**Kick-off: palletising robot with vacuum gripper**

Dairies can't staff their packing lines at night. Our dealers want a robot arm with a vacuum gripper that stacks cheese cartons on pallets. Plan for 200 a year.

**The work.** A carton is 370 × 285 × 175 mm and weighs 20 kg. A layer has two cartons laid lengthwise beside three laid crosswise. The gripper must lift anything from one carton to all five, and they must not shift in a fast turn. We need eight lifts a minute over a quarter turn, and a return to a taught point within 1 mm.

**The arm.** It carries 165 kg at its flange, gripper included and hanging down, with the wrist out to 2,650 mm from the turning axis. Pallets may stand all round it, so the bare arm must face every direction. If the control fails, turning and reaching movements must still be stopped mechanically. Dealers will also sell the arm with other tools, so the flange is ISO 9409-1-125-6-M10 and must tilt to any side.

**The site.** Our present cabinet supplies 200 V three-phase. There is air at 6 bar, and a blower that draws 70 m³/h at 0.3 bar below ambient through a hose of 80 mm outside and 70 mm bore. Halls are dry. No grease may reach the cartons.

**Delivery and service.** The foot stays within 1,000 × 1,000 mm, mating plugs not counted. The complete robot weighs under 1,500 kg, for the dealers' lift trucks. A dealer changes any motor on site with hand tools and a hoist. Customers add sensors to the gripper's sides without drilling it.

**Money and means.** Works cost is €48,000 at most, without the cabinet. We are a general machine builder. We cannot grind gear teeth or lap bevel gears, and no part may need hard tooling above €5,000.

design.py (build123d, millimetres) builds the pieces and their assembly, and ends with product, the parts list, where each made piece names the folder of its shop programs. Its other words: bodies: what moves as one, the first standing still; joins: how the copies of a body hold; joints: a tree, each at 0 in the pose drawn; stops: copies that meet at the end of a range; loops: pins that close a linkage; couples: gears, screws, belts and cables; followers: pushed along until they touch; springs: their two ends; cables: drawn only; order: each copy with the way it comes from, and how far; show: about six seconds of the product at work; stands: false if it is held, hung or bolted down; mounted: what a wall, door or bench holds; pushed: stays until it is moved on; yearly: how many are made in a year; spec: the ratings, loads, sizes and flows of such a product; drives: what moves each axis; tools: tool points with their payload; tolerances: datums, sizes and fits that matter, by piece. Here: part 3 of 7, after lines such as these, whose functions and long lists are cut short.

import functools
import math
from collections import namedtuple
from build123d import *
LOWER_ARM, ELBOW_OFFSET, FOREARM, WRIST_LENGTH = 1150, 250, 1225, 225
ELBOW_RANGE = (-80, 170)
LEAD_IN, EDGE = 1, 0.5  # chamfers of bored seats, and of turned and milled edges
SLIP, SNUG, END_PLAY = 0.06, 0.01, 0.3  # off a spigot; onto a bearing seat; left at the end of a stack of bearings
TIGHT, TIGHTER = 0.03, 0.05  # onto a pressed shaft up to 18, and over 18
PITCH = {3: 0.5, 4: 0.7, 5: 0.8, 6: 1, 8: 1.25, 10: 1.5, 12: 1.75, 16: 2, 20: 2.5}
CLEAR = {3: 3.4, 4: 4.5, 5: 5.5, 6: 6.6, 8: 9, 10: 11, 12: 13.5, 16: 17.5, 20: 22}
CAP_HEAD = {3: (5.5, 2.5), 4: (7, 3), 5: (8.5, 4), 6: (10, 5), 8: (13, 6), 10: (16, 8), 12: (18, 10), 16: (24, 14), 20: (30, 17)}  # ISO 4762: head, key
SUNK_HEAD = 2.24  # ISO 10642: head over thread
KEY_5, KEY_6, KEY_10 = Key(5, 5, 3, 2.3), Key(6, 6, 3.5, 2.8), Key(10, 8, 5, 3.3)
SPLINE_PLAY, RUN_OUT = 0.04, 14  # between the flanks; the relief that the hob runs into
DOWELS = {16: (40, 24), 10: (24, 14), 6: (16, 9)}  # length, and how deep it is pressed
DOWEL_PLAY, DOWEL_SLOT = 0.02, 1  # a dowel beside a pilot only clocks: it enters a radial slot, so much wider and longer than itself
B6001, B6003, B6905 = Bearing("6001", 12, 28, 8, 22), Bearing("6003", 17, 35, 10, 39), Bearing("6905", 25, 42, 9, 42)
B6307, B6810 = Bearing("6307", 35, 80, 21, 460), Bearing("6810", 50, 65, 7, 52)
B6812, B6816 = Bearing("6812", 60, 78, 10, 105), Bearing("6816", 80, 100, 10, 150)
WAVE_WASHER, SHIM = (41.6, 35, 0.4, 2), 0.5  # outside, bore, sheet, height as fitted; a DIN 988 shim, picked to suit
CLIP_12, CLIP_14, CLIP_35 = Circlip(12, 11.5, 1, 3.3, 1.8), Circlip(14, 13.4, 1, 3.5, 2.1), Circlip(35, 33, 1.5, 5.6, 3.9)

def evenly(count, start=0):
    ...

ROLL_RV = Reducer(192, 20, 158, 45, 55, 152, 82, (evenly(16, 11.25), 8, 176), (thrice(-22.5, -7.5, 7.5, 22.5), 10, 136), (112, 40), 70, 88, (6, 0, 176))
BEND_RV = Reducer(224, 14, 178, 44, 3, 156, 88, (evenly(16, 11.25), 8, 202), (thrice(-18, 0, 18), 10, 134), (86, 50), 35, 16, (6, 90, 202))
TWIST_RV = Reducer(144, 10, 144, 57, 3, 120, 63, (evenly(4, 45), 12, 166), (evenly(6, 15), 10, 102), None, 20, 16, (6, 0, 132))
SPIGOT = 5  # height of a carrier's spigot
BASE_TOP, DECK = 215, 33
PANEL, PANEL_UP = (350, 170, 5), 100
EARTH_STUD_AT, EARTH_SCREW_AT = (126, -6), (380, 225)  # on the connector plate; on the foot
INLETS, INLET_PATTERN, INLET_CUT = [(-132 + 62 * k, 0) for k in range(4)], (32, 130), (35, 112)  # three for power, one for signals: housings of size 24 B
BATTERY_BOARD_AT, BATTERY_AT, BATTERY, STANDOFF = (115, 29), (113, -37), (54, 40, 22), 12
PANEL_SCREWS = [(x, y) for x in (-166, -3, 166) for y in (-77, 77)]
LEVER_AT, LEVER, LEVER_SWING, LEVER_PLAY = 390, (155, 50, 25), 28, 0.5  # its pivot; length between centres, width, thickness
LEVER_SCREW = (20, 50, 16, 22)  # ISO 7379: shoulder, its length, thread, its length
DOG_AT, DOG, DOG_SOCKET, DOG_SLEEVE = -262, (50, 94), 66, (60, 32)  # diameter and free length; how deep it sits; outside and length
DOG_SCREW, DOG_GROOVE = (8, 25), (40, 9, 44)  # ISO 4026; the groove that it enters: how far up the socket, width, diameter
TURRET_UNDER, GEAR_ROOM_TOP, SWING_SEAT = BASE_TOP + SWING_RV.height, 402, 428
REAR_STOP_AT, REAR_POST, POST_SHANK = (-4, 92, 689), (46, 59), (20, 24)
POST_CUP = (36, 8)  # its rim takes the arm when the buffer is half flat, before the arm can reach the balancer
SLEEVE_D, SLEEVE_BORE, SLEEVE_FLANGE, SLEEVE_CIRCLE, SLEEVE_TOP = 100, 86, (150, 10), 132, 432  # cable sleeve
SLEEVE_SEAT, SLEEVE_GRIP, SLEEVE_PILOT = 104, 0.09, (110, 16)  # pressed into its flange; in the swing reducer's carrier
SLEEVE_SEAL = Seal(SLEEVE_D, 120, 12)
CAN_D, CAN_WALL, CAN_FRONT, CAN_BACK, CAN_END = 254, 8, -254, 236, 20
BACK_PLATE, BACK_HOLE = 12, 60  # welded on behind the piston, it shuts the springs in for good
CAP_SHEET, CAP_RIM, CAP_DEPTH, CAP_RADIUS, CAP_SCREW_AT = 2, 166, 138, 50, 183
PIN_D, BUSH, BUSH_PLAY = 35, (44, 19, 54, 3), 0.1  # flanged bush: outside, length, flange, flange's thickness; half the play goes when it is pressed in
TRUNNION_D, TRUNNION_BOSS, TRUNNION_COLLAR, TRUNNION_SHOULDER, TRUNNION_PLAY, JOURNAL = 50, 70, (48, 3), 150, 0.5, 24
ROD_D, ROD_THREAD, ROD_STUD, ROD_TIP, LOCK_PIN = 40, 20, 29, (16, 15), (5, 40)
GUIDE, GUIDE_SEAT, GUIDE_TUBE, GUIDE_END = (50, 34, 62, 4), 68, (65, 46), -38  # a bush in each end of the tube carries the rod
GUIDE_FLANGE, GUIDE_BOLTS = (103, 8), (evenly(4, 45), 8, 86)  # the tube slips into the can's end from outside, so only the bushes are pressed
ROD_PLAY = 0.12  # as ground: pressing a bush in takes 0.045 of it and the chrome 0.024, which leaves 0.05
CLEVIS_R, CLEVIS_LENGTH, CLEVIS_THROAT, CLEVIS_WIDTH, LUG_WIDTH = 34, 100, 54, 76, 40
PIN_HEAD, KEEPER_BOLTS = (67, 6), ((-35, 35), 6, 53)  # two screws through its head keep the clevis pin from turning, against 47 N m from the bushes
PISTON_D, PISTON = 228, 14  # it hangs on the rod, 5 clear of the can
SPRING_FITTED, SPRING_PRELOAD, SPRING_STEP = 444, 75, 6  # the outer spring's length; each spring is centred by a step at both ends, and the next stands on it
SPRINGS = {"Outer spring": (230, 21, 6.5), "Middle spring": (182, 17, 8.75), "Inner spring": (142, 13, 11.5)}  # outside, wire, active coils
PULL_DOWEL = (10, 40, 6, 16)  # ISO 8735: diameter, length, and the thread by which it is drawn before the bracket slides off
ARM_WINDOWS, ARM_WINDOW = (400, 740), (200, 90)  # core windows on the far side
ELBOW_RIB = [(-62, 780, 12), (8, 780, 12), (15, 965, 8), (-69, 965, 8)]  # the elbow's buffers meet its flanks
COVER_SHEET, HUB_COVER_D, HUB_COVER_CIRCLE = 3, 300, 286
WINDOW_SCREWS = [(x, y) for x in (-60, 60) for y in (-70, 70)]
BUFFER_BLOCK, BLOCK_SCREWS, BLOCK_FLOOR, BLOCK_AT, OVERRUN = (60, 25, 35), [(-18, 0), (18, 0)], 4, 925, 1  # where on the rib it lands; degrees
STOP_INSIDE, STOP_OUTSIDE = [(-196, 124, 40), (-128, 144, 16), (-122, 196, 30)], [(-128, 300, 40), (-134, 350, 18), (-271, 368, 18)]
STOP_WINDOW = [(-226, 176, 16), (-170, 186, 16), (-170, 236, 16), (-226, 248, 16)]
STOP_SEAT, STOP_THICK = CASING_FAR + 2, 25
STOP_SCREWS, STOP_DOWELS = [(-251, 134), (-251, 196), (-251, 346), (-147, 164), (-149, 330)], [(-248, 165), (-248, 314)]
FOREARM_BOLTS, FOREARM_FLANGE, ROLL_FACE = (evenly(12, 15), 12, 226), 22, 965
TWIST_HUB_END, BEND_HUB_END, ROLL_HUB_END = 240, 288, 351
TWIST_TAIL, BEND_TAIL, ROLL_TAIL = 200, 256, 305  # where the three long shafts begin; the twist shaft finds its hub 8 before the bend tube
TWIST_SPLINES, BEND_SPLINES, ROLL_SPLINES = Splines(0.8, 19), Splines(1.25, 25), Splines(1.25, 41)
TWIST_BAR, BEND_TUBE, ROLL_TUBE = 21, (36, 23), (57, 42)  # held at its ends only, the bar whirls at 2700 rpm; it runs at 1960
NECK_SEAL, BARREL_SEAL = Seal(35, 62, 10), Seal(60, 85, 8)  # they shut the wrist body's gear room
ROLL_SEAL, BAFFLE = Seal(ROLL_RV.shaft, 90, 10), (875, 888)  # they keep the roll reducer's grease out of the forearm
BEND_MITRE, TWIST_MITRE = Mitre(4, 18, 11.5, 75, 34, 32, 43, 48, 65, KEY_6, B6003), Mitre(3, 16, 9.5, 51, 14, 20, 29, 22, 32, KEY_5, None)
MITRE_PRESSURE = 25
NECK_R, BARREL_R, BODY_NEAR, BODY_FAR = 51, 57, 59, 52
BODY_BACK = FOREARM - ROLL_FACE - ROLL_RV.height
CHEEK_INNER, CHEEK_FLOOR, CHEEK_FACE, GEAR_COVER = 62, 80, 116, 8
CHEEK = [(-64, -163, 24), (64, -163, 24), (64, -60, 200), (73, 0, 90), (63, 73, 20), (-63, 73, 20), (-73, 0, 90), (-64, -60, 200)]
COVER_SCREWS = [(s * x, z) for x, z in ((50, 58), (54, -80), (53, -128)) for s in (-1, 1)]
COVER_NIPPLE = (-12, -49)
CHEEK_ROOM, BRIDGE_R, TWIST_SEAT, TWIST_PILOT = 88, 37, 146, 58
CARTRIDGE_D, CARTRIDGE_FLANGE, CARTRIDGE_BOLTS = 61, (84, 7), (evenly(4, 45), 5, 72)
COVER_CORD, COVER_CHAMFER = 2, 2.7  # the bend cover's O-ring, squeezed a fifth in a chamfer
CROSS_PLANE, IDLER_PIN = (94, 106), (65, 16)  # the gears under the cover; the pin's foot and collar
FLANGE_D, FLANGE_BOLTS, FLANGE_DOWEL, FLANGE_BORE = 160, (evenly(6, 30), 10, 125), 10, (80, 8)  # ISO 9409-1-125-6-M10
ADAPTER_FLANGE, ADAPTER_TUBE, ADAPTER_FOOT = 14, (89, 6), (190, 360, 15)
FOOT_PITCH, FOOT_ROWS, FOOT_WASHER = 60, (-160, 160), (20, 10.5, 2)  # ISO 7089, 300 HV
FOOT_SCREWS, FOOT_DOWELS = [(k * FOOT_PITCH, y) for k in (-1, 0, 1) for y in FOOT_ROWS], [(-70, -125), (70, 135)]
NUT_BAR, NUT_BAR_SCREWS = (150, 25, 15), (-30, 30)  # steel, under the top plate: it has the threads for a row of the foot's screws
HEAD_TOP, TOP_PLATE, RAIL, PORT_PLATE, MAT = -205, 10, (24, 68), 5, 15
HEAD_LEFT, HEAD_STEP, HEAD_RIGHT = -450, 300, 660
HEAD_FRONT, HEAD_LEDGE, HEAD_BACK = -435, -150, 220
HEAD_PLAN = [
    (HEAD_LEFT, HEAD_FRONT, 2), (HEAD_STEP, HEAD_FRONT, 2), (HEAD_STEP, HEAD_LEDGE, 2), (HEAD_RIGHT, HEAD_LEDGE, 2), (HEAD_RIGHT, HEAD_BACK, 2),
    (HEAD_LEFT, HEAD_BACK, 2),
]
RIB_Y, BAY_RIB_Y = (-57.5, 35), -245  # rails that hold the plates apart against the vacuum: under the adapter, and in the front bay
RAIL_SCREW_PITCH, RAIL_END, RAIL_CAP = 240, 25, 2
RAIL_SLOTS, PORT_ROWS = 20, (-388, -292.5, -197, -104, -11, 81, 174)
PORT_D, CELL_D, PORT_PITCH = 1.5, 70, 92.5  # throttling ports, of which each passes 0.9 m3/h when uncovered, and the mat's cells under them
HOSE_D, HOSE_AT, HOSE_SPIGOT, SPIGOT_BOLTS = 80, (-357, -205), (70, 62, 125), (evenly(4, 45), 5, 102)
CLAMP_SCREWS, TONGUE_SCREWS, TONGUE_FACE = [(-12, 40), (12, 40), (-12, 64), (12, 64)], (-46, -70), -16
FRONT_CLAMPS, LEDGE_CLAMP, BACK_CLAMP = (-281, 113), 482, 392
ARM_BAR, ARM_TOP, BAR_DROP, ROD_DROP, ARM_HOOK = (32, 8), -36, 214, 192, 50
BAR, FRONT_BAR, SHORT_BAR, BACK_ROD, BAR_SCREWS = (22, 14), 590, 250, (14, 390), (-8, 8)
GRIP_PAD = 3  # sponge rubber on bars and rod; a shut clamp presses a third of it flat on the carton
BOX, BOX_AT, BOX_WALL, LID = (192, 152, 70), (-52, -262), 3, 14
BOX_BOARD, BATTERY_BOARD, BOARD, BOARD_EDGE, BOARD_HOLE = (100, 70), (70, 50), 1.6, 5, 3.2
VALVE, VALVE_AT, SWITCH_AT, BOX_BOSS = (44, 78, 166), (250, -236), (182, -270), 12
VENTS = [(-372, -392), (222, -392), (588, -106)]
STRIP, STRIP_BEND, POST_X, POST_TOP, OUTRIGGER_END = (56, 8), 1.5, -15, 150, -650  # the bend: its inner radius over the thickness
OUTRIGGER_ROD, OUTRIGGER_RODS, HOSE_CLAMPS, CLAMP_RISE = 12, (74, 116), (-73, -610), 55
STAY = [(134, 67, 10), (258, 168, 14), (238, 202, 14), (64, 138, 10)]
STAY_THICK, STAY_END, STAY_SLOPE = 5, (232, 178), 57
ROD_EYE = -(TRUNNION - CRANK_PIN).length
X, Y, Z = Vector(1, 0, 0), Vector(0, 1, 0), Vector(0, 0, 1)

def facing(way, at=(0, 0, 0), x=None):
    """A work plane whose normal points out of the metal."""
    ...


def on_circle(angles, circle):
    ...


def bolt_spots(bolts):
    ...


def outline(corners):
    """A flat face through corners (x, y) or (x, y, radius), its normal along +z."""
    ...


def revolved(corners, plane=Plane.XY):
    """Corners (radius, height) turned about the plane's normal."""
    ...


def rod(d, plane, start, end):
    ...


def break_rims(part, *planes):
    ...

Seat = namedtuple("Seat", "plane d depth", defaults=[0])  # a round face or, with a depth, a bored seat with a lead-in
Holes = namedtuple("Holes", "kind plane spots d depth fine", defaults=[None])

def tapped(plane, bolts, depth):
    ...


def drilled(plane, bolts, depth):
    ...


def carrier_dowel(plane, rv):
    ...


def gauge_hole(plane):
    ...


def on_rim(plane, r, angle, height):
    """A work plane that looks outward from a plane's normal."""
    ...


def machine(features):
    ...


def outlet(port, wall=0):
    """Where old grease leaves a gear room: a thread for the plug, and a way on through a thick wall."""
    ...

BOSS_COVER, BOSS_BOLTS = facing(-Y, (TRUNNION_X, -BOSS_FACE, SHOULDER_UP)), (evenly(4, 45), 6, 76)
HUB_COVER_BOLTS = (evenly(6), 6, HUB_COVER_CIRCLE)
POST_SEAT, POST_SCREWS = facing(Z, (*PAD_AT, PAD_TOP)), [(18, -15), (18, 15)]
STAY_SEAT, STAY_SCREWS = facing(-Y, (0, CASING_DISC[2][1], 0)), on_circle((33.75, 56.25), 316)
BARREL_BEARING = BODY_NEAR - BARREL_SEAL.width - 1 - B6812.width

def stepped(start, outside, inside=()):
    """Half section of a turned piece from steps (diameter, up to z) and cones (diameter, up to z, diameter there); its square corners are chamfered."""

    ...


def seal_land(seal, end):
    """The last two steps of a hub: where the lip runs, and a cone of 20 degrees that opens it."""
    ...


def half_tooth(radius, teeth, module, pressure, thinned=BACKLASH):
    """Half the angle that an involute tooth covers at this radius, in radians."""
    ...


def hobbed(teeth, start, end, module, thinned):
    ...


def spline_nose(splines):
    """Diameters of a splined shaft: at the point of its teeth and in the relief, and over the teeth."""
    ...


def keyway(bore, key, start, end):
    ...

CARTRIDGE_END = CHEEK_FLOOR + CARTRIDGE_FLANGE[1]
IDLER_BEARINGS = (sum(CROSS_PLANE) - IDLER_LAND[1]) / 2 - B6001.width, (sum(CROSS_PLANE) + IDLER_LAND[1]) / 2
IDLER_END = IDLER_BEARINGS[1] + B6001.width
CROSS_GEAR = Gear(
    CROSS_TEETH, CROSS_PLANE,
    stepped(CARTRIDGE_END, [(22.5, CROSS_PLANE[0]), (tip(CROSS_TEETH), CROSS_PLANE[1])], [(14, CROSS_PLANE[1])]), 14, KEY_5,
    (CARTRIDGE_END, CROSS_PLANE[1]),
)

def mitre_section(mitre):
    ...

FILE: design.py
def mitre_gap(mitre, steps):
    """One flank of a gap on the back cone, from root to past the tip (Tredgold's spur gear, wrapped round it)."""
    spur = mitre.teeth * math.sqrt(2)
    root, top, points = mitre.module * (spur / 2 - 1.2), mitre.module * (spur / 2 + 1.08), []
    for r in (root + (top - root) * k / steps for k in range(steps + 1)):
        angle = math.sqrt(2) * (math.pi / spur - half_tooth(r, spur, mitre.module, MITRE_PRESSURE))
        points.append(Vector(math.cos(angle), math.sin(angle), -1) * (r / math.sqrt(2)) + Z * mitre.module * mitre.teeth)
    return [p * (mitre.module * mitre.teeth / (p.X + p.Z)) for p in points]  # along their rays into one plane


def mitre_gear(mitre):
    left = mitre_gap(mitre, 5)
    right = [Vector(p.X, -p.Y, p.Z) for p in left]
    ends = [
        Wire(
            [
                Edge.make_spline([p * f for p in left]), Edge.make_line(left[-1] * f, right[-1] * f), Edge.make_spline([p * f for p in right[::-1]]),
                Edge.make_line(right[0] * f, left[0] * f),
            ]
        )
        for f in (0.6, 1.1)
    ]
    gap = Solid.make_loft(ends, ruled=True)
    gap += Solid.make_loft(
        [Wire.make_polygon([p * f for p in (left[-1], (left[-1] + right[-1]) / 2 + (X - Z) * 2, right[-1])]) for f in (0.6, 1.1)], ruled=True
    )
    with BuildPart() as gear:
        add(revolved(mitre_section(mitre)))
        with PolarLocations(0, mitre.teeth):
            add(gap, mode=Mode.SUBTRACT)
        keyway(mitre.bore, mitre.key, mitre.front, mitre.end)
    return gear.part


def make_bend_mitre():
    return mitre_gear(BEND_MITRE)


def make_twist_mitre():
    return mitre_gear(TWIST_MITRE)


# ---------------------------------------------------------------- shafts, pins, sleeves and flanges
Turned = namedtuple("Turned", "section keyseats grooves work splines", defaults=[(), (), (), ()])  # splines: (size, from, to)
Keyseat = namedtuple("Keyseat", "d at length key")  # on +x
Groove = namedtuple("Groove", "start width d")


def clip_groove(clip, start):
    return Groove(start, clip.thick + 0.1, clip.groove)


def keyseat_floor(seat):
    return facing(X, (seat.d / 2 - seat.key.in_shaft, 0, seat.at), Z)


TUBE_END = FOREARM - TWIST_MITRE.end - B6003.width
NECK_BEARING = FOREARM - BEND_MITRE.end - B6307.width
ROLL_INPUT = ROLL_FACE - ROLL_RV.reach
SPRING_SEAT = CAN_FRONT + CAN_END
PISTON_AT, ROD_START = SPRING_SEAT + SPRING_FITTED, round(ROD_EYE + CLEVIS_LENGTH, 2)
NECK_SEAL_AT = NECK_BEARING - 3 - NECK_SEAL.width
(TWIST_ROOT, TWIST_TIP), (BEND_ROOT, BEND_TIP), (ROLL_ROOT, ROLL_TIP) = map(spline_nose, (TWIST_SPLINES, BEND_SPLINES, ROLL_SPLINES))
ROLL_SHOULDER, ROLL_END = ROLL_INPUT - 1, ROLL_INPUT + 45
TWIST_SHAFT = Turned(
    stepped(
        TWIST_TAIL,
        [
            (TWIST_ROOT, TWIST_TAIL + 3, TWIST_TIP), (TWIST_TIP, TWIST_HUB_END + RUN_OUT + 1), (TWIST_TIP, TWIST_HUB_END + RUN_OUT + 5, TWIST_BAR),
            (TWIST_BAR, TUBE_END), (B6003.bore + SNUG, FOREARM - TWIST_MITRE.end), (TWIST_MITRE.bore + TIGHT, FOREARM - TWIST_MITRE.front),
        ],
    ),
    [Keyseat(TWIST_MITRE.bore, FOREARM - TWIST_MITRE.front - 6.2, 10, KEY_5)],
    [Groove(TWIST_HUB_END, RUN_OUT, TWIST_ROOT)],
    splines=[(TWIST_SPLINES, TWIST_TAIL, TWIST_HUB_END)],
)
BEND_SHAFT = Turned(
    stepped(
        BEND_TAIL,
        [
            (BEND_ROOT, BEND_TAIL + 5, BEND_TIP), (BEND_TIP, BEND_HUB_END + RUN_OUT), (BEND_TUBE[0], NECK_SEAL_AT - 4),
            (B6307.bore + SNUG, FOREARM - BEND_MITRE.end), (BEND_MITRE.bore + TIGHTER, TUBE_END),
        ],
        [(BEND_TUBE[1], TUBE_END)],
    ),
    [Keyseat(BEND_MITRE.bore, TUBE_END - 12, 18, KEY_6)],
    [Groove(BEND_HUB_END, RUN_OUT, BEND_ROOT), clip_groove(CLIP_35, NECK_BEARING - CLIP_35.thick - 0.1)],
    splines=[(BEND_SPLINES, BEND_TAIL, BEND_HUB_END)],
)
ROLL_SHAFT = Turned(
    stepped(
        ROLL_TAIL,
        [(ROLL_ROOT, ROLL_TAIL + 5, ROLL_TIP), (ROLL_TIP, ROLL_HUB_END), (ROLL_TUBE[0], ROLL_SHOULDER), (ROLL_TIP, ROLL_END - 5), (ROLL_TIP, ROLL_END, ROLL_ROOT)],
        [(ROLL_TUBE[1], ROLL_END)],
    ),
    grooves=[Groove(start, RUN_OUT, ROLL_ROOT) for start in (ROLL_HUB_END - RUN_OUT, ROLL_SHOULDER)],
    splines=[(ROLL_SPLINES, ROLL_TAIL, ROLL_HUB_END - RUN_OUT), (ROLL_SPLINES, ROLL_SHOULDER + RUN_OUT, ROLL_END)],
)
CROSS_SHAFT = Turned(
    stepped(TWIST_MITRE.front, [(TWIST_MITRE.bore + TIGHT, TWIST_MITRE.end), (B6003.bore + SNUG, CARTRIDGE_END), (CROSS_GEAR.bore - SLIP, CROSS_PLANE[1] + 4)]),
    [Keyseat(14, TWIST_MITRE.front + 6.2, 10, KEY_5), Keyseat(14, CROSS_PLANE[1] - 9.5, 16, KEY_5)],
    [clip_groove(CLIP_14, CROSS_PLANE[1])],
)
IDLER_STUD = Turned(
    stepped(IDLER_PIN[0], [(B6001.bore + TIGHT, CHEEK_FLOOR), (IDLER_PIN[1], IDLER_BEARINGS[0]), (B6001.bore + SNUG, IDLER_END + 4)]),
    grooves=[clip_groove(CLIP_12, IDLER_END)],
)
CARTRIDGE = Turned(
    stepped(
        TWIST_MITRE.end + 1,
        [
            (44, BARREL_BEARING - 4), (B6812.bore - 3, BARREL_BEARING, B6812.bore + SNUG), (B6812.bore + SNUG, BODY_NEAR + 1),
            (CARTRIDGE_D - 2 * SNUG, CHEEK_FLOOR), (CARTRIDGE_FLANGE[0], CARTRIDGE_END),
        ],
        [(B6003.d - SNUG, TWIST_MITRE.end + B6003.width), (30, CARTRIDGE_END - B6003.width), (B6003.d - SNUG, CARTRIDGE_END)],
    ),
    work=[
        drilled(Plane.XY.offset(CARTRIDGE_END), CARTRIDGE_BOLTS, CARTRIDGE_FLANGE[1] + 1),
        Holes("drill", Plane.XY.offset(CARTRIDGE_END), on_circle((0, 180), 51), 4, 52),
    ],  # two ways for grease
)
GREASE_BAFFLE = Turned(
    stepped(BAFFLE[0], [(ROLL_RV.body - SLIP, BAFFLE[1])], [(ROLL_SEAL.shaft + 6, BAFFLE[1] - ROLL_SEAL.width - EDGE), (ROLL_SEAL.d, BAFFLE[1])])
)
BEARING_SLEEVE = Turned(
    stepped(
        FOREARM - BODY_BACK + SPIGOT,
        [(ROLL_RV.spigot - SLIP, NECK_BEARING - 7), (B6307.d - 1, NECK_BEARING - SHIM)],
        [(71, NECK_SEAL_AT - 4), (NECK_SEAL.d - 4, NECK_SEAL_AT), (NECK_SEAL.d, NECK_BEARING - SHIM)],
    )
)
SLEEVE_FOOT, SLEEVE_BOLTS = BASE_TOP - SPIGOT, (evenly(4, 45), 6, SLEEVE_CIRCLE)
SLEEVE_LAND = GEAR_ROOM_TOP - 6  # hardened and ground from here up
CABLE_SLEEVE = Turned(
    stepped(
        SLEEVE_FOOT - SLEEVE_FLANGE[1],
        [(SLEEVE_SEAT + SLEEVE_GRIP, SLEEVE_FOOT), (SLEEVE_PILOT[0] - SLIP, SLEEVE_FOOT + SLEEVE_PILOT[1]), (SLEEVE_D + 1, SLEEVE_LAND), *seal_land(SLEEVE_SEAL, SLEEVE_TOP)],
        [  # both mouths flare, to spare the cables
            (SLEEVE_BORE + 12, SLEEVE_FOOT - 6, SLEEVE_BORE + 4), (SLEEVE_BORE + 4, SLEEVE_FOOT + 2, SLEEVE_BORE), (SLEEVE_BORE, SLEEVE_TOP - 10),
            (SLEEVE_BORE, SLEEVE_TOP - 2, SLEEVE_BORE + 3), (SLEEVE_BORE + 3, SLEEVE_TOP, SLEEVE_BORE + 6),
        ],
    ),
    grooves=[Groove(SLEEVE_FOOT + SLEEVE_PILOT[1] / 2 - 1.7, 3.4, SLEEVE_PILOT[0] - 4.2)],
)
SLEEVE_RING = Turned(
    stepped(0, [SLEEVE_FLANGE], [(SLEEVE_SEAT, SLEEVE_FLANGE[1])]), work=[drilled(Plane.XY.offset(SLEEVE_FLANGE[1]), SLEEVE_BOLTS, SLEEVE_FLANGE[1] + 1)]
)
SWING_DOG = Turned(stepped(-DOG_SOCKET, [(DOG[0] - SLIP, DOG[1])]), grooves=[Groove(-DOG_GROOVE[0] - DOG_GROOVE[1] / 2, *DOG_GROOVE[1:])])
BUFFER_POST = Turned(
    stepped(-POST_SHANK[1], [(POST_SHANK[0] + TIGHTER, 0), (REAR_POST[0], REAR_POST[1] + POST_CUP[1])]),
    work=[Holes("spot", Plane.XY.offset(REAR_POST[1] + POST_CUP[1]), [(0, 0)], *POST_CUP), Holes("tap", Plane.XY.offset(REAR_POST[1]), [(0, 0)], 8, 24)],
)
BEND_NIPPLE, BEND_OUTLET = facing(Z, (0, 66, 26)), facing(Z, (0, -66, 26))  # on the cover, for the bend reducer's grease
BEND_COVER_SCREWS = bolt_spots(BEND_RV.case_bolts)[::4]  # the other twelve pass through the cover, and clamp the reducer's steel flange
BEND_CASE_SCREWS = [spot for spot in bolt_spots(BEND_RV.case_bolts) if spot not in BEND_COVER_SCREWS]
BEND_COVER = Turned(
    [
        (0, 20), (76, 20), (76, 4), (BEND_RV.body / 2, 4), (BEND_RV.body / 2, COVER_CHAMFER), (BEND_RV.body / 2 + COVER_CHAMFER, 0),
        (BEND_RV.flange / 2, 0), (BEND_RV.flange / 2, 7), (BEND_RV.flange / 2 - 1, 8), (92, 8), (89, 21), (82, 26), (0, 26),
    ],
    work=[
        Holes("drill", Plane.XY.offset(8), BEND_COVER_SCREWS, CLEAR[8], 9), Holes("drill", Plane.XY.offset(8), BEND_CASE_SCREWS, 14, 9),
        Holes("tap", BEND_NIPPLE, [(0, 0)], 6, 9), *outlet(BEND_OUTLET),
    ],
)
FLANGE_THICK = WRIST_LENGTH - TWIST_SEAT - TWIST_RV.height
DOWEL_SPOT = on_circle([0], FLANGE_BOLTS[2])
TOOL_FLANGE = Turned(
    stepped(0, [(FLANGE_D, FLANGE_THICK)], [FLANGE_BORE, (TWIST_RV.spigot, FLANGE_THICK)]),
    work=[
        drilled(facing(-Z), TWIST_RV.carrier_bolts, FLANGE_THICK + 1),
        Holes("spot", facing(-Z), bolt_spots(TWIST_RV.carrier_bolts), 17.5, 11),
        tapped(facing(-Z), FLANGE_BOLTS, FLANGE_THICK + 4),
        Holes("ream", facing(-Z), DOWEL_SPOT, FLANGE_DOWEL, 11),
        carrier_dowel(Plane.XY.offset(FLANGE_THICK), TWIST_RV),
        gauge_hole(on_rim(Plane.XY, FLANGE_D / 2, 180, FLANGE_THICK / 2)),
    ],
)
ADAPTER_DISC = Turned(
    stepped(
        -ADAPTER_FLANGE - 6, [(ADAPTER_TUBE[0] - 2 * ADAPTER_TUBE[1] - 0.5, -ADAPTER_FLANGE), (FLANGE_D, 0), (FLANGE_BORE[0] - SLIP, SPIGOT)], [(50, SPIGOT)]
    ),
    work=[drilled(Plane.XY, FLANGE_BOLTS, ADAPTER_FLANGE + 1), Holes("ream", Plane.XY, DOWEL_SPOT, FLANGE_DOWEL, ADAPTER_FLANGE + 1)],
)
CAN_BORE, SPRING_HUB = CAN_D - 2 * CAN_WALL, len(SPRINGS) * SPRING_STEP
SPRING_PILOTS = [d - 2 * wire - 2 for d, wire, _ in SPRINGS.values()]
SPRING_ENDS = {name: (SPRING_SEAT + k * SPRING_STEP, PISTON_AT - k * SPRING_STEP) for k, name in enumerate(SPRINGS)}
CAN_LID = Turned(
    stepped(
        CAN_FRONT,
        [(CAN_D - CAN_WALL, CAN_FRONT + 6), (CAN_BORE - 0.6, SPRING_SEAT), *[(d, SPRING_SEAT + k * SPRING_STEP) for k, d in enumerate(SPRING_PILOTS, 1)]],
        [(GUIDE_SEAT, SPRING_SEAT + SPRING_HUB)],
    ),
    work=[tapped(facing(-Z, (0, 0, CAN_FRONT)), GUIDE_BOLTS, 16)],
)
GUIDE_FRONT = CAN_FRONT - GUIDE_FLANGE[1]
GUIDE_FACE = facing(-Z, (0, 0, GUIDE_FRONT))
ROD_GUIDE = Turned(
    stepped(
        GUIDE_FRONT,
        [(GUIDE_FLANGE[0], CAN_FRONT), (GUIDE_SEAT - SLIP, SPRING_SEAT + SPRING_HUB), (GUIDE_TUBE[0], GUIDE_END)],
        [(GUIDE[0], GUIDE_FRONT + GUIDE[1] + 2), (GUIDE_TUBE[1], GUIDE_END - GUIDE[1] - 2), (GUIDE[0], GUIDE_END)],
    ),
    work=[drilled(GUIDE_FACE, GUIDE_BOLTS, GUIDE_FLANGE[1] + 1)],
)
BOSS_FOOT, BOSS_END = CAN_BORE / 2 + 0.5, TRUNNION_SHOULDER - TRUNNION_COLLAR[1]
CAN_BOSS = Turned(  # both are bored in line once they are welded in
    stepped(BOSS_FOOT, [(TRUNNION_D - 0.2, CAN_D / 2), (TRUNNION_BOSS, BOSS_END)], [(PIN_D - 0.9, BOSS_END)]),
    work=[Seat(Plane.XY.offset(BOSS_END), PIN_D, BOSS_END - BOSS_FOOT + 1)],
)

TRUNNION_PIN = Turned(
    stepped(BOSS_FOOT + 1, [(PIN_D + TIGHTER, BOSS_END), (TRUNNION_COLLAR[0], TRUNNION_SHOULDER), (PIN_D - BUSH_PLAY, TRUNNION_SHOULDER + JOURNAL)])
)
ROD_THREADS = [(ROD_START - 4, ROD_START - ROD_STUD), (PISTON_AT + 4, PISTON_AT + PISTON + 28)]  # from the relief on
LOCK_PIN_AT = ROD_STUD + 9  # from the clevis's end
BALANCER_ROD = Turned(
    stepped(
        ROD_THREADS[0][1] - ROD_TIP[1],
        [(ROD_TIP[0], ROD_THREADS[0][1]), (ROD_THREAD, ROD_START), (ROD_D - ROD_PLAY, PISTON_AT - SPRING_HUB), (ROD_THREAD, ROD_THREADS[1][1])],
    ),
    grooves=[Groove(ROD_START - 4, 4, 16.4), Groove(PISTON_AT, 4, 16.4)],
    work=[Holes("drill", facing(Y, (0, ROD_TIP[0] / 2, ROD_START - LOCK_PIN_AT)), [(0, 0)], LOCK_PIN[0], ROD_TIP[0] + 1)],
)
SPRING_PISTON = Turned(
    stepped(
        PISTON_AT - SPRING_HUB,
        [*[(d, PISTON_AT - k * SPRING_STEP) for k, d in enumerate(SPRING_PILOTS)][::-1], (PISTON_D, PISTON_AT + PISTON)],
        [(ROD_THREAD + 0.2, PISTON_AT + PISTON)],
    )
)
PIN_HEAD_FACE = facing(-Z, (0, 0, -CLEVIS_WIDTH / 2 - PIN_HEAD[1]), -Y)
CLEVIS_PIN = Turned(
    stepped(PIN_HEAD_FACE.origin.Z, [(PIN_HEAD[0], -CLEVIS_WIDTH / 2), (PIN_D - BUSH_PLAY, CLEVIS_WIDTH / 2 + 6)]),
    grooves=[clip_groove(CLIP_35, CLEVIS_WIDTH / 2 + 0.1)],
    work=[drilled(PIN_HEAD_FACE, KEEPER_BOLTS, PIN_HEAD[1] + 1)],
)


def turned(piece):
    with BuildPart() as part:
        add(revolved(piece.section))
        for groove in piece.grooves:
            with BuildSketch(Plane.XY.offset(groove.start)):
                Circle(groove.d / 2 + 3)
                Circle(groove.d / 2, mode=Mode.SUBTRACT)
            extrude(amount=groove.width, mode=Mode.SUBTRACT)
        for seat in piece.keyseats:
            with BuildSketch(keyseat_floor(seat)):
                SlotOverall(seat.length, seat.key.width)
            extrude(amount=seat.key.height, mode=Mode.SUBTRACT)
        for splines, start, end in piece.splines:
            hobbed(splines.teeth, start, end, splines.module, SPLINE_PLAY)
        machine(piece.work)
    return part.part


def make_twist_shaft():
    return turned(TWIST_SHAFT)


def make_bend_tube():
    return turned(BEND_SHAFT)


def make_roll_tube():
    return turned(ROLL_SHAFT)


def make_cross_shaft():
    return turned(CROSS_SHAFT)


def make_idler_pin():
    return turned(IDLER_STUD)


def make_cartridge():
    return turned(CARTRIDGE)


def make_grease_baffle():
    return turned(GREASE_BAFFLE)


def make_bearing_sleeve():
    return turned(BEARING_SLEEVE)


def make_cable_sleeve():
    return turned(CABLE_SLEEVE)


def make_sleeve_flange():
    return turned(SLEEVE_RING)


def make_swing_dog():
    return turned(SWING_DOG)


def make_buffer_post():
    return turned(BUFFER_POST)


def make_bend_cover():
    return turned(BEND_COVER)


def make_tool_flange():
    return turned(TOOL_FLANGE)


def make_adapter_flange():
    return turned(ADAPTER_DISC)


def make_can_end():
    return turned(CAN_LID)


def make_guide_tube():
    return turned(ROD_GUIDE)


def make_trunnion_boss():
    return turned(CAN_BOSS)


def make_trunnion():
    return turned(TRUNNION_PIN)


def make_balancer_rod():
    return turned(BALANCER_ROD)


def make_spring_piston():
    return turned(SPRING_PISTON)


def make_clevis_pin():
    return turned(CLEVIS_PIN)


# ---------------------------------------------------------------- balancer can, cap and clevis
CAP_HOLES = [facing(Vector(x, y).normalized(), (x, y, CAP_SCREW_AT), Z) for x, y in on_circle(evenly(4, 45), CAN_D)]
CAN_WORK = [
    *[Holes("spot", facing(way * X, way * X * CAN_D / 2), [(0, 0)], TRUNNION_D, 14) for way in (1, -1)],
    *[Holes("tap", hole, [(0, 0)], 6, CAN_WALL + 3) for hole in CAP_HOLES],
]
CAP_R = CAN_D / 2 + 0.2
CAP_WORK = [Holes("drill", hole.offset(CAP_SHEET + 0.2), [(0, 0)], CLEAR[6], CAP_SHEET + 2) for hole in CAP_HOLES]
CLEVIS_GAP = LUG_WIDTH + 2 * BUSH[3] + 2
CLEVIS_WORK = [
    Seat(facing(X, (CLEVIS_WIDTH / 2, 0, 0)), PIN_D, CLEVIS_WIDTH + 1),
    Holes("drill", facing(Y, (0, CLEVIS_R, CLEVIS_LENGTH - LOCK_PIN_AT)), [(0, 0)], LOCK_PIN[0], 2 * CLEVIS_R + 1),
    Holes("drill", Plane.XY.offset(CLEVIS_LENGTH), [(0, 0)], ROD_THREAD - PITCH[ROD_THREAD], CLEVIS_LENGTH - CLEVIS_THROAT + 1),
    Holes("tap", Plane.XY.offset(CLEVIS_LENGTH), [(0, 0)], ROD_THREAD, ROD_STUD + 4),
    tapped(facing(X, (CLEVIS_WIDTH / 2, 0, 0), Z), KEEPER_BOLTS, (CLEVIS_WIDTH - CLEVIS_GAP) / 2 + 3),
]


def make_balancer_can():
    with BuildPart() as can:
        with BuildSketch(Plane.XY.offset(CAN_FRONT + 6)):
            Circle(CAN_D / 2)
            Circle(CAN_BORE / 2, mode=Mode.SUBTRACT)
        extrude(amount=CAN_BACK - CAN_FRONT - 6)
        machine(CAN_WORK)
    return can.part


def make_balancer_cap():
    top = CAP_RIM + CAP_DEPTH
    with BuildPart() as cap:
        for grow, mode in ((CAP_SHEET, Mode.ADD), (0, Mode.SUBTRACT)):
            add(revolved([(0, CAP_RIM), (CAP_R + grow, CAP_RIM), (CAP_R + grow, top + grow, CAP_RADIUS + grow), (0, top + grow)]), mode=mode)
        machine(CAP_WORK)
    return cap.part


def make_can_back():
    with BuildPart() as plate:
        with BuildSketch():
            Circle((CAN_D - CAN_WALL) / 2)
            Circle(BACK_HOLE / 2, mode=Mode.SUBTRACT)
        extrude(amount=BACK_PLATE)
    return plate.part


def coil_spring(name):
    """Ends closed and ground; shot-peened and preset. The middle one is wound left-handed."""
    (outside, wire, _), (start, end) = SPRINGS[name], SPRING_ENDS[name]
    with BuildPart() as coil:
        with BuildSketch():
            Circle(outside / 2)
            Circle(outside / 2 - wire, mode=Mode.SUBTRACT)
        extrude(amount=end - start)
    return coil.part


def make_outer_spring():
    return coil_spring("Outer spring")


def make_middle_spring():
    return coil_spring("Middle spring")


def make_inner_spring():
    return coil_spring("Inner spring")


def make_clevis():
    with BuildPart() as clevis:
        with BuildSketch(Plane.YZ):
            Circle(CLEVIS_R)
            Rectangle(2 * CLEVIS_R, CLEVIS_LENGTH, align=(Align.CENTER, Align.MIN))
        extrude(amount=CLEVIS_WIDTH / 2, both=True)
        with BuildSketch(Plane.XZ):
            RectangleRounded(CLEVIS_GAP, 2 * CLEVIS_THROAT, 11)
        extrude(amount=CLEVIS_R, both=True, mode=Mode.SUBTRACT)
        machine(CLEVIS_WORK)
    return clevis.part


# ================================================================ pieces of sheet and plate
def holes(spots, d):
    with Locations(spots):
        Circle(d / 2, mode=Mode.SUBTRACT)


def round_cover(d, thick, bolts, bore=0):
    with BuildPart() as cover:
        with BuildSketch():
            Circle(d / 2)
            holes(bolt_spots(bolts), CLEAR[bolts[1]])
            if bore:
                Circle(bore / 2, mode=Mode.SUBTRACT)
        extrude(amount=thick)
    return cover.part


def make_hub_cover():
    return round_cover(HUB_COVER_D, COVER_SHEET, HUB_COVER_BOLTS)


def make_trunnion_cover():
    return round_cover(96, COVER_SHEET, BOSS_BOLTS)


def block_seat(foot, head, angle):
    """On the elbow stop's edge: the seat of the buffer that lies flat on this flank of the lower arm's rib at this angle of the elbow."""
    foot, head = (Vector(x, z - LOWER_ARM) for x, z, _ in (foot, head))
    flank = (head - foot).normalized()
    way = Z.cross(flank) * math.copysign(1, angle)
    seat = foot + flank * ((BLOCK_AT - LOWER_ARM - foot.Y) / flank.Y) - way * BUFFER_BLOCK[2]
    return Plane(Rot(0, 0, angle) * Plane(seat + Z * STOP_THICK / 2, flank, way).location)


BLOCK_SEATS = [block_seat(ELBOW_RIB[0], ELBOW_RIB[3], ELBOW_RANGE[0] - OVERRUN), block_seat(ELBOW_RIB[1], ELBOW_RIB[2], ELBOW_RANGE[1] + OVERRUN)]
LEVER_WORK = [Holes("ream", Plane.XY.offset(LEVER[2]), [(0, 0)], LEVER_SCREW[0], LEVER[2] + 2)]
# The dowels slide into the plate; its holes are stepped, so that they cannot walk out
STOP_DOWEL_HOLES = Holes("ream", Plane.XY.offset(STOP_THICK), STOP_DOWELS, 16 + SNUG + DOWEL_PLAY, DOWELS[16][0] - DOWELS[16][1] + 1)
ELBOW_STOP_WORK = [
    Holes("drill", Plane.XY.offset(STOP_THICK), STOP_SCREWS, CLEAR[12], STOP_THICK + 1),
    Holes("drill", Plane.XY.offset(STOP_THICK), STOP_DOWELS, 8, STOP_THICK + 1),
    STOP_DOWEL_HOLES,
    *[Holes("tap", seat, BLOCK_SCREWS, 6, 15) for seat in BLOCK_SEATS],
]


def make_stop_lever():
    with BuildPart() as lever:
        with BuildSketch():
            with Locations((LEVER[0] / 2, 0)):
                SlotCenterToCenter(*LEVER[:2])
        extrude(amount=LEVER[2])
        machine(LEVER_WORK)
    return lever.part


def make_elbow_stop():
    lower, upper = ([tuple(seat.from_local_coords((side * BUFFER_BLOCK[0] / 2, 0)))[:2] for side in (-1, 1)] for seat in BLOCK_SEATS)
    with BuildPart() as stop:
        with BuildSketch():
            add(outline([*lower, *STOP_INSIDE, *upper[::-1], *STOP_OUTSIDE]))
            add(outline(STOP_WINDOW), mode=Mode.SUBTRACT)
        extrude(amount=STOP_THICK)
        machine(ELBOW_STOP_WORK)
    return stop.part


def make_window_cover():
    with BuildPart() as cover:
        with BuildSketch():
            RectangleRounded(ARM_WINDOW[1] + 54, ARM_WINDOW[0] + 24, 30)
            holes(WINDOW_SCREWS, CLEAR[6])
        extrude(amount=COVER_SHEET)
    return cover.part


def corners_of(size, inset=0, at=(0, 0)):
    return [(at[0] + x * (size[0] / 2 - inset), at[1] + y * (size[1] / 2 - inset)) for x in (-1, 1) for y in (-1, 1)]


INLET_SCREWS = [spot for at in INLETS for spot in corners_of(INLET_PATTERN, at=at)]
STANDOFFS = corners_of(BATTERY_BOARD, BOARD_EDGE, BATTERY_BOARD_AT)
BATTERY_SCREWS = [(BATTERY_AT[0] + side * (BATTERY[0] / 2 + 6), BATTERY_AT[1]) for side in (-1, 1)]
PANEL_FRONT = Plane.XY.offset(PANEL[2])
PANEL_WORK = [
    Holes("tap", PANEL_FRONT, INLET_SCREWS + BATTERY_SCREWS, 4, PANEL[2] + 2),
    Holes("drill", PANEL_FRONT, STANDOFFS, CLEAR[3], PANEL[2] + 1),
]


def connector_blank():
    with BuildPart() as blank:
        with BuildSketch():
            RectangleRounded(*PANEL[:2], 6)
            with Locations(INLETS):
                RectangleRounded(*INLET_CUT, 3, mode=Mode.SUBTRACT)
            holes([*PANEL_SCREWS, EARTH_STUD_AT], CLEAR[6])
        extrude(amount=PANEL[2])
    return blank.part


def make_connector_plate():
    with BuildPart() as plate:
        add(connector_blank())
        break_rims(plate, PANEL_FRONT)
        machine(PANEL_WORK)
    return plate.part


GEAR_COVER_WORK = [
    Holes("drill", Plane.XY.offset(GEAR_COVER), COVER_SCREWS, CLEAR[6], GEAR_COVER + 1),
    Holes("tap", Plane.XY.offset(GEAR_COVER), [COVER_NIPPLE], 6, GEAR_COVER + 3),
]


def make_gear_cover():
    with BuildPart() as cover:
        with BuildSketch():
            offset(outline(CHEEK), -2)
        extrude(amount=GEAR_COVER)
        machine(GEAR_COVER_WORK)
    return cover.part


def bent_strip(path, width, thick):
    """A strip with its width along y, bent to the path (x, z) of its middle."""
    with BuildPart() as strip:
        with BuildSketch(Plane.XZ):
            with BuildLine():
                FilletPolyline(*path, radius=(STRIP_BEND + 0.5) * thick)
            trace(line_width=thick)
        extrude(amount=width / 2, both=True)
    return strip.part


POST_PATH = [(34, STRIP[1] / 2), (POST_X, STRIP[1] / 2), (POST_X, POST_TOP - STRIP[1] / 2), (HOSE_CLAMPS[0] - 20, POST_TOP - STRIP[1] / 2)]
END_PATH = [(OUTRIGGER_END, 50), (OUTRIGGER_END, POST_TOP - STRIP[1] / 2), (HOSE_CLAMPS[1] + 20, POST_TOP - STRIP[1] / 2)]


def outrigger_holes(x, clamp):
    return [
        Holes("drill", facing(-X, (x - STRIP[1] / 2, 0, 0), -Y), [(0, z) for z in OUTRIGGER_RODS], CLEAR[OUTRIGGER_ROD], STRIP[1] + 1),
        Holes("drill", Plane.XY.offset(POST_TOP), [(clamp, 0)], CLEAR[8], STRIP[1] + 1),
    ]


POST_HOLES = [*outrigger_holes(POST_X, HOSE_CLAMPS[0]), Holes("drill", Plane.XY.offset(STRIP[1]), POST_SCREWS, CLEAR[8], STRIP[1] + 1)]
END_HOLES = outrigger_holes(OUTRIGGER_END, HOSE_CLAMPS[1])


def make_outrigger_post():
    with BuildPart() as post:
        add(bent_strip(POST_PATH, *STRIP))
        machine(POST_HOLES)
    return post.part


def make_outrigger_end():
    with BuildPart() as end:
        add(bent_strip(END_PATH, *STRIP))
        machine(END_HOLES)
    return end.part


def make_hose_stay():
    with BuildPart() as stay:
        with BuildSketch():
            add(outline(STAY))
            holes([*STAY_SCREWS, STAY_END], CLEAR[8])
        extrude(amount=STAY_THICK)
    return stay.part


# ================================================================ vacuum head
RAIL_TOP = HEAD_TOP - TOP_PLATE
RAIL_UNDER = RAIL_TOP - RAIL[1]
MAT_UNDER = RAIL_UNDER - PORT_PLATE - MAT


def rail_run(start, end):
    """Length and place of a rail whose slotted face runs from start to end, looking to the right."""
    run = Vector(end) - Vector(start)
    return round(run.length), Plane((Vector(start) + Vector(end)) / 2 + Z * (RAIL_UNDER + RAIL[1] / 2), run, Z).location * Pos(0, RAIL[0] / 2, 0)


RIB_ENDS = [(HEAD_LEFT + HEAD_RIGHT + side * (HEAD_STEP - HEAD_LEFT)) / 2 for side in (-1, 1)]
BAY_RIB_ENDS = [(HEAD_LEFT + HEAD_STEP + side * (HEAD_BACK - HEAD_FRONT - 2 * RAIL[0])) / 2 for side in (-1, 1)]
RAILS = {
    "Front rail": [
        rail_run((HEAD_LEFT, HEAD_FRONT), (HEAD_STEP, HEAD_FRONT)), *[rail_run((RIB_ENDS[0], y - RAIL[0] / 2), (RIB_ENDS[1], y - RAIL[0] / 2)) for y in RIB_Y]
    ],
    "Back rail": [rail_run((HEAD_RIGHT, HEAD_BACK), (HEAD_LEFT, HEAD_BACK))],
    "Left rail": [
        rail_run((HEAD_LEFT, HEAD_BACK - RAIL[0]), (HEAD_LEFT, HEAD_FRONT + RAIL[0])), rail_run(*[(x, BAY_RIB_Y - RAIL[0] / 2) for x in BAY_RIB_ENDS])
    ],
    "Step rail": [rail_run((HEAD_STEP, HEAD_FRONT + RAIL[0]), (HEAD_STEP, HEAD_LEDGE + RAIL[0]))],
    "Ledge rail": [rail_run((HEAD_STEP, HEAD_LEDGE), (HEAD_RIGHT, HEAD_LEDGE))],
    "Right rail": [rail_run((HEAD_RIGHT, HEAD_LEDGE + RAIL[0]), (HEAD_RIGHT, HEAD_BACK - RAIL[0]))],
}


def rail_spots(length):
    span = length - 2 * RAIL_END
    gaps = math.ceil(span / RAIL_SCREW_PITCH)
    return [(span * (k / gaps - 0.5), 0) for k in range(gaps + 1)]


def rail_work(length):
    return [Holes("tap", facing(way * Z, way * Z * RAIL[1] / 2), rail_spots(length), 5, 13) for way in (1, -1)]


def rail_section():
    """Outline and void (y, z) of the extrusion: two T-slots and a fine groove look toward -y."""
    y, z = RAIL[0] / 2, RAIL[1] / 2
    half_slot = [(-y, 3), (2 - y, 3), (2 - y, 6), (6 - y, 6)]
    slots = [[(u, at + v) for u, v in half_slot + [(u, -v) for u, v in half_slot[::-1]]] for at in (RAIL_SLOTS, -RAIL_SLOTS)]
    face = [*slots[0], (-y, 1.5), (1 - y, 0), (-y, -1.5), *slots[1]]
    void = [(y - 3, 9 - z), (y - 3, z - 9), (8.5 - y, z - 9), (8.5 - y, 11), (4 - y, 9), (4 - y, -9), (8.5 - y, -11), (8.5 - y, 9 - z)]
    return [(y, -z), (y, z), (-y, z), *face, (-y, -z)], void


def rail(name):
    length, (outside, void) = RAILS[name][0][0], rail_section()
    with BuildPart() as profile:
        with BuildSketch(Plane.YZ):
            Polygon(*outside, align=None)
            Polygon(*void, align=None, mode=Mode.SUBTRACT)
        extrude(amount=length / 2, both=True)
        machine(rail_work(length))
    return profile.part


def make_front_rail():
    return rail("Front rail")


def make_back_rail():
    return rail("Back rail")


def make_left_rail():
    return rail("Left rail")


def make_step_rail():
    return rail("Step rail")


def make_ledge_rail():
    return rail("Ledge rail")


def make_right_rail():
    return rail("Right rail")


def make_rail_cap():  # shuts the step rail's slots where they end in the chamber
    with BuildPart() as cap:
        with BuildSketch():
            RectangleRounded(RAIL[0] + 10, RAIL[1] - 0.4, 1)
        extrude(amount=RAIL_CAP)
    return cap.part


def plan_of(place, spots):
    return [tuple(round(v, 2) for v in (place * Pos(spot)).position)[:2] for spot in spots]


# A clamp's frame: on the head's top edge, y inward
CLAMPS = [*[Pos(x, HEAD_FRONT, HEAD_TOP) for x in FRONT_CLAMPS], Pos(LEDGE_CLAMP, HEAD_LEDGE, HEAD_TOP), Pos(BACK_CLAMP, HEAD_BACK, HEAD_TOP) * Rot(0, 0, 180)]
RAIL_SCREWS = [spot for runs in RAILS.values() for length, place in runs for spot in plan_of(place, rail_spots(length))]
TOP_SCREWS = RAIL_SCREWS + [(x, y) for x in NUT_BAR_SCREWS for y in FOOT_ROWS]
BOX_SCREWS = [(BOX_AT[0] + side * (BOX[0] / 2 + 9), BOX_AT[1] - 10) for side in (-1, 1)]
VALVE_SCREWS = [(x, y + side * 32) for x, y in (VALVE_AT, SWITCH_AT) for side in (-1, 1)]
PORTS = [(HEAD_LEFT + PORT_PITCH * (k + 0.5), y) for y in PORT_ROWS for k in range(12 if y > HEAD_LEDGE else 8)]
TOP_FACE = Plane.XY.offset(TOP_PLATE)
TOP_WORK = [
    Holes("sink", TOP_FACE, TOP_SCREWS, 5, TOP_PLATE + 1),
    Holes("drill", TOP_FACE, FOOT_SCREWS, CLEAR[10], TOP_PLATE + 1),
    Holes("drill", TOP_FACE, [SWITCH_AT], 5, TOP_PLATE + 1),  # the vacuum switch's port
    Holes("ream", TOP_FACE, FOOT_DOWELS, 10, TOP_PLATE + 2),
    Holes("tap", TOP_FACE, VENTS, 12, TOP_PLATE + 4),
    Holes("tap", TOP_FACE, [spot for clamp in CLAMPS for spot in plan_of(clamp, CLAMP_SCREWS)], 6, TOP_PLATE + 3),
    Holes("tap", TOP_FACE, plan_of(Pos(HOSE_AT), bolt_spots(SPIGOT_BOLTS)) + BOX_SCREWS + VALVE_SCREWS, 5, TOP_PLATE + 2),
]
PORT_WORK = [
    Holes("sink", facing(-Z), [(x, -y) for x, y in RAIL_SCREWS], 5, PORT_PLATE + 1), Holes("drill", Plane.XY.offset(PORT_PLATE), PORTS, PORT_D, PORT_PLATE + 1)
]
FOOT_FACE = Plane.XY.offset(ADAPTER_FOOT[2])
FOOT_WORK = [  # after welding, from the flange's pilot and dowel
    Holes("drill", FOOT_FACE, FOOT_SCREWS, CLEAR[10], ADAPTER_FOOT[2] + 1), Holes("ream", FOOT_FACE, FOOT_DOWELS, 10, ADAPTER_FOOT[2] + 2)
]
NUT_BAR_WORK = [
    Holes("tap", Plane.XY, [(k * FOOT_PITCH, 0) for k in (-1, 0, 1)], 10, NUT_BAR[2] + 4),
    Holes("tap", Plane.XY, [(x, 0) for x in NUT_BAR_SCREWS], 5, NUT_BAR[2] + 2),
]
HOSE_NECK = Turned(
    stepped(0, [(116, 6), (88, HOSE_SPIGOT[2] - 50), (HOSE_SPIGOT[0], HOSE_SPIGOT[2])], [(HOSE_SPIGOT[1], HOSE_SPIGOT[2])]),
    work=[drilled(facing(-Z), SPIGOT_BOLTS, 7)],
)


def top_blank():
    with BuildPart() as blank:
        with BuildSketch():
            add(outline(HEAD_PLAN))
            holes([HOSE_AT], HOSE_SPIGOT[1])
        extrude(amount=TOP_PLATE)
    return blank.part


def make_top_plate():
    with BuildPart() as plate:
        add(top_blank())
        break_rims(plate, Plane.XY, TOP_FACE)
        machine(TOP_WORK)
    return plate.part


def make_nut_bar():
    with BuildPart() as bar:
        Box(*NUT_BAR, align=(Align.CENTER, Align.CENTER, Align.MAX))
        machine(NUT_BAR_WORK)
    return bar.part


def make_port_plate():
    with BuildPart() as plate:
        with BuildSketch():
            add(outline(HEAD_PLAN))
        extrude(amount=PORT_PLATE)
        machine(PORT_WORK)
    return plate.part


def make_sealing_mat():
    with BuildPart() as mat:
        with BuildSketch():
            add(outline(HEAD_PLAN))
            holes(PORTS, CELL_D)
        extrude(amount=MAT)
    return mat.part


def make_hose_spigot():
    return turned(HOSE_NECK)


def make_adapter_tube():
    with BuildPart() as tube:
        with BuildSketch():
            Circle(ADAPTER_TUBE[0] / 2)
            Circle(ADAPTER_TUBE[0] / 2 - ADAPTER_TUBE[1], mode=Mode.SUBTRACT)
        extrude(amount=-HEAD_TOP - ADAPTER_FOOT[2] - ADAPTER_FLANGE)
    return tube.part


def foot_blank():
    with BuildPart() as blank:
        with BuildSketch():
            RectangleRounded(*ADAPTER_FOOT[:2], 20)
            holes([(0, 0), *bolt_spots(FLANGE_BOLTS)], 18)  # a vent, and ways for the key to the flange's screws
        extrude(amount=ADAPTER_FOOT[2])
    return blank.part


def make_adapter_foot():
    with BuildPart() as foot:
        add(foot_blank())
        break_rims(foot, FOOT_FACE)
        machine(FOOT_WORK)
    return foot.part


# ---------------------------------------------------------------- clamp arms and bars: x down from the head's top edge, z outward from the clamp's tongue
def arm_spots(drop):
    return [*[(-z, 0) for z in TONGUE_SCREWS], *[(drop, y) for y in BAR_SCREWS]]


def arm_work(drop):
    return [Holes("drill", Plane.XY.offset(ARM_BAR[1]), arm_spots(drop), CLEAR[5], ARM_BAR[1] + 1)]


def clamp_arm(drop):
    with BuildPart() as arm:
        with BuildSketch(Plane.YZ.offset(-ARM_TOP)):
            Rectangle(*ARM_BAR, align=(Align.CENTER, Align.MIN))
        extrude(amount=drop + BAR[0] / 2 + ARM_TOP)
        machine(arm_work(drop))
    return arm.part


def make_clamp_arm():
    return clamp_arm(BAR_DROP)


def make_rod_arm():
    return clamp_arm(ROD_DROP)


HOOK_PATH = [(-ARM_TOP, ARM_BAR[1] / 2), (BAR_DROP + 34, ARM_BAR[1] / 2), (BAR_DROP + 34, ARM_HOOK)]
HOOK_WORK = [*arm_work(BAR_DROP), Holes("drill", facing(X, (HOOK_PATH[1][0] + ARM_BAR[1] / 2, 0, ARM_HOOK - 10)), [(y, 0) for y in BAR_SCREWS], CLEAR[5], ARM_BAR[1] + 1)]
BAR_WORK = [Holes("tap", Plane.XY, [(0, y) for y in BAR_SCREWS], 5, 9.5)]
FRONT_BAR_WORK = [Holes("tap", Plane.XY, [(0, x - sum(FRONT_CLAMPS) / 2 + y) for x in FRONT_CLAMPS for y in BAR_SCREWS], 5, 9.5)]


def make_hooked_arm():
    with BuildPart() as arm:
        add(bent_strip(HOOK_PATH, *ARM_BAR))
        machine(HOOK_WORK)
    return arm.part


def clamp_bar(length, work):
    with BuildPart() as bar:
        Box(BAR[0], length, BAR[1], align=(Align.CENTER, Align.CENTER, Align.MAX))
        machine(work)
    return bar.part


def make_front_bar():
    return clamp_bar(FRONT_BAR, FRONT_BAR_WORK)


def make_short_bar():
    return clamp_bar(SHORT_BAR, BAR_WORK)


def make_back_rod():
    with BuildPart() as bar:
        with BuildSketch(Plane.XZ):
            RectangleRounded(BACK_ROD[0], BACK_ROD[0], 3, align=(Align.CENTER, Align.MAX))
        extrude(amount=BACK_ROD[1] / 2, both=True)
        machine(BAR_WORK)
    return bar.part


def grip_pad(width, length):
    with BuildPart() as pad:
        Box(width, length, GRIP_PAD, align=(Align.CENTER, Align.CENTER, Align.MAX))
    return pad.part


# ---------------------------------------------------------------- circuit boards
def bare_board(size):
    with BuildPart() as board:
        with BuildSketch():
            Rectangle(*size)
            holes(corners_of(size, BOARD_EDGE), BOARD_HOLE)
        extrude(amount=BOARD)
    return board.part


def make_battery_board():
    return bare_board(BATTERY_BOARD)


def make_head_board():
    return bare_board(BOX_BOARD)


def board_part(size):
    """Soldered on a board, which lies on z = 0."""
    with BuildPart() as part:
        Box(*size, align=(Align.CENTER, Align.CENTER, Align.MIN))
    return part.part


# ================================================================ bought parts and units
def hexagon(across, plane, amount, mode=Mode.ADD):
    corners = on_circle(evenly(6), across / math.cos(math.pi / 6))
    add(Solid.extrude(plane * outline(corners), plane.z_dir * amount), mode=mode)


def ring(outside, bore, start, end):
    with BuildPart() as part:
        with BuildSketch(Plane.XY.offset(start)):
            Circle(outside / 2)
            Circle(bore / 2, mode=Mode.SUBTRACT)
        extrude(amount=end - start)
    return part.part


def shank(d, length):
    return [(0, -length), (d / 2 - 0.5, -length), (d / 2, 0.5 - length)]


def cap_screw(d, length):
    head, key = CAP_HEAD[d]
    with BuildPart() as screw:
        add(revolved([*shank(d, length), (d / 2, 0), (head / 2, 0), (head / 2, 0.9 * d), (head / 2 - 0.09 * d, d), (0, d)]))
        hexagon(key, Plane.XY.offset(d), -0.55 * d, Mode.SUBTRACT)
    return screw.part


def sunk_screw(d, length):
    with BuildPart() as screw:
        add(revolved([*shank(d, length), (d / 2, (1 - SUNK_HEAD) * d / 2), (SUNK_HEAD * d / 2, 0), (0, 0)]))
        hexagon(0.6 * d, Plane.XY, -0.44 * d, Mode.SUBTRACT)
    return screw.part


def nut(d, across, height):
    with BuildPart() as part:
        hexagon(across, Plane.XY, height)
        add(rod(d, Plane.XY, 0, height), mode=Mode.SUBTRACT)
    return part.part


def make_piston_nut():
    with BuildPart() as lock_nut:
        add([nut(ROD_THREAD, 30, 18), revolved([(ROD_THREAD / 2, 18), (14.1, 18), (14.1, 24, 2), (ROD_THREAD / 2, 24)])])
    return lock_nut.part


def plain_rod(d, start, end):
    with BuildPart() as part:
        add(rod(d, Plane.XY, start, end))
        chamfer(part.edges().filter_by(GeomType.CIRCLE), d / 10)
    return part.part


def make_pull_dowel():
    d, length, screw, depth = PULL_DOWEL
    with BuildPart() as pin:
        add(plain_rod(d + SNUG, 0, length))
        add(rod(screw, Plane.XY, length - depth, length), mode=Mode.SUBTRACT)
    return pin.part


def make_set_screw():
    d, length = DOG_SCREW
    with BuildPart() as screw:
        add(revolved([(0, -length), (d / 2 - PITCH[d], -length), (d / 2, PITCH[d] - length), (d / 2, 0), (0, 0)]))
        hexagon(d / 2, Plane.XY, -d / 2, Mode.SUBTRACT)
    return screw.part


def make_lever_screw():
    shoulder, length, d, threaded = LEVER_SCREW
    with BuildPart() as screw:
        add(revolved(stepped(-length - threaded, [(d, -length), (shoulder - SLIP, 0), (1.5 * shoulder, 14)])))
        hexagon(10, Plane.XY.offset(14), -8, Mode.SUBTRACT)
    return screw.part
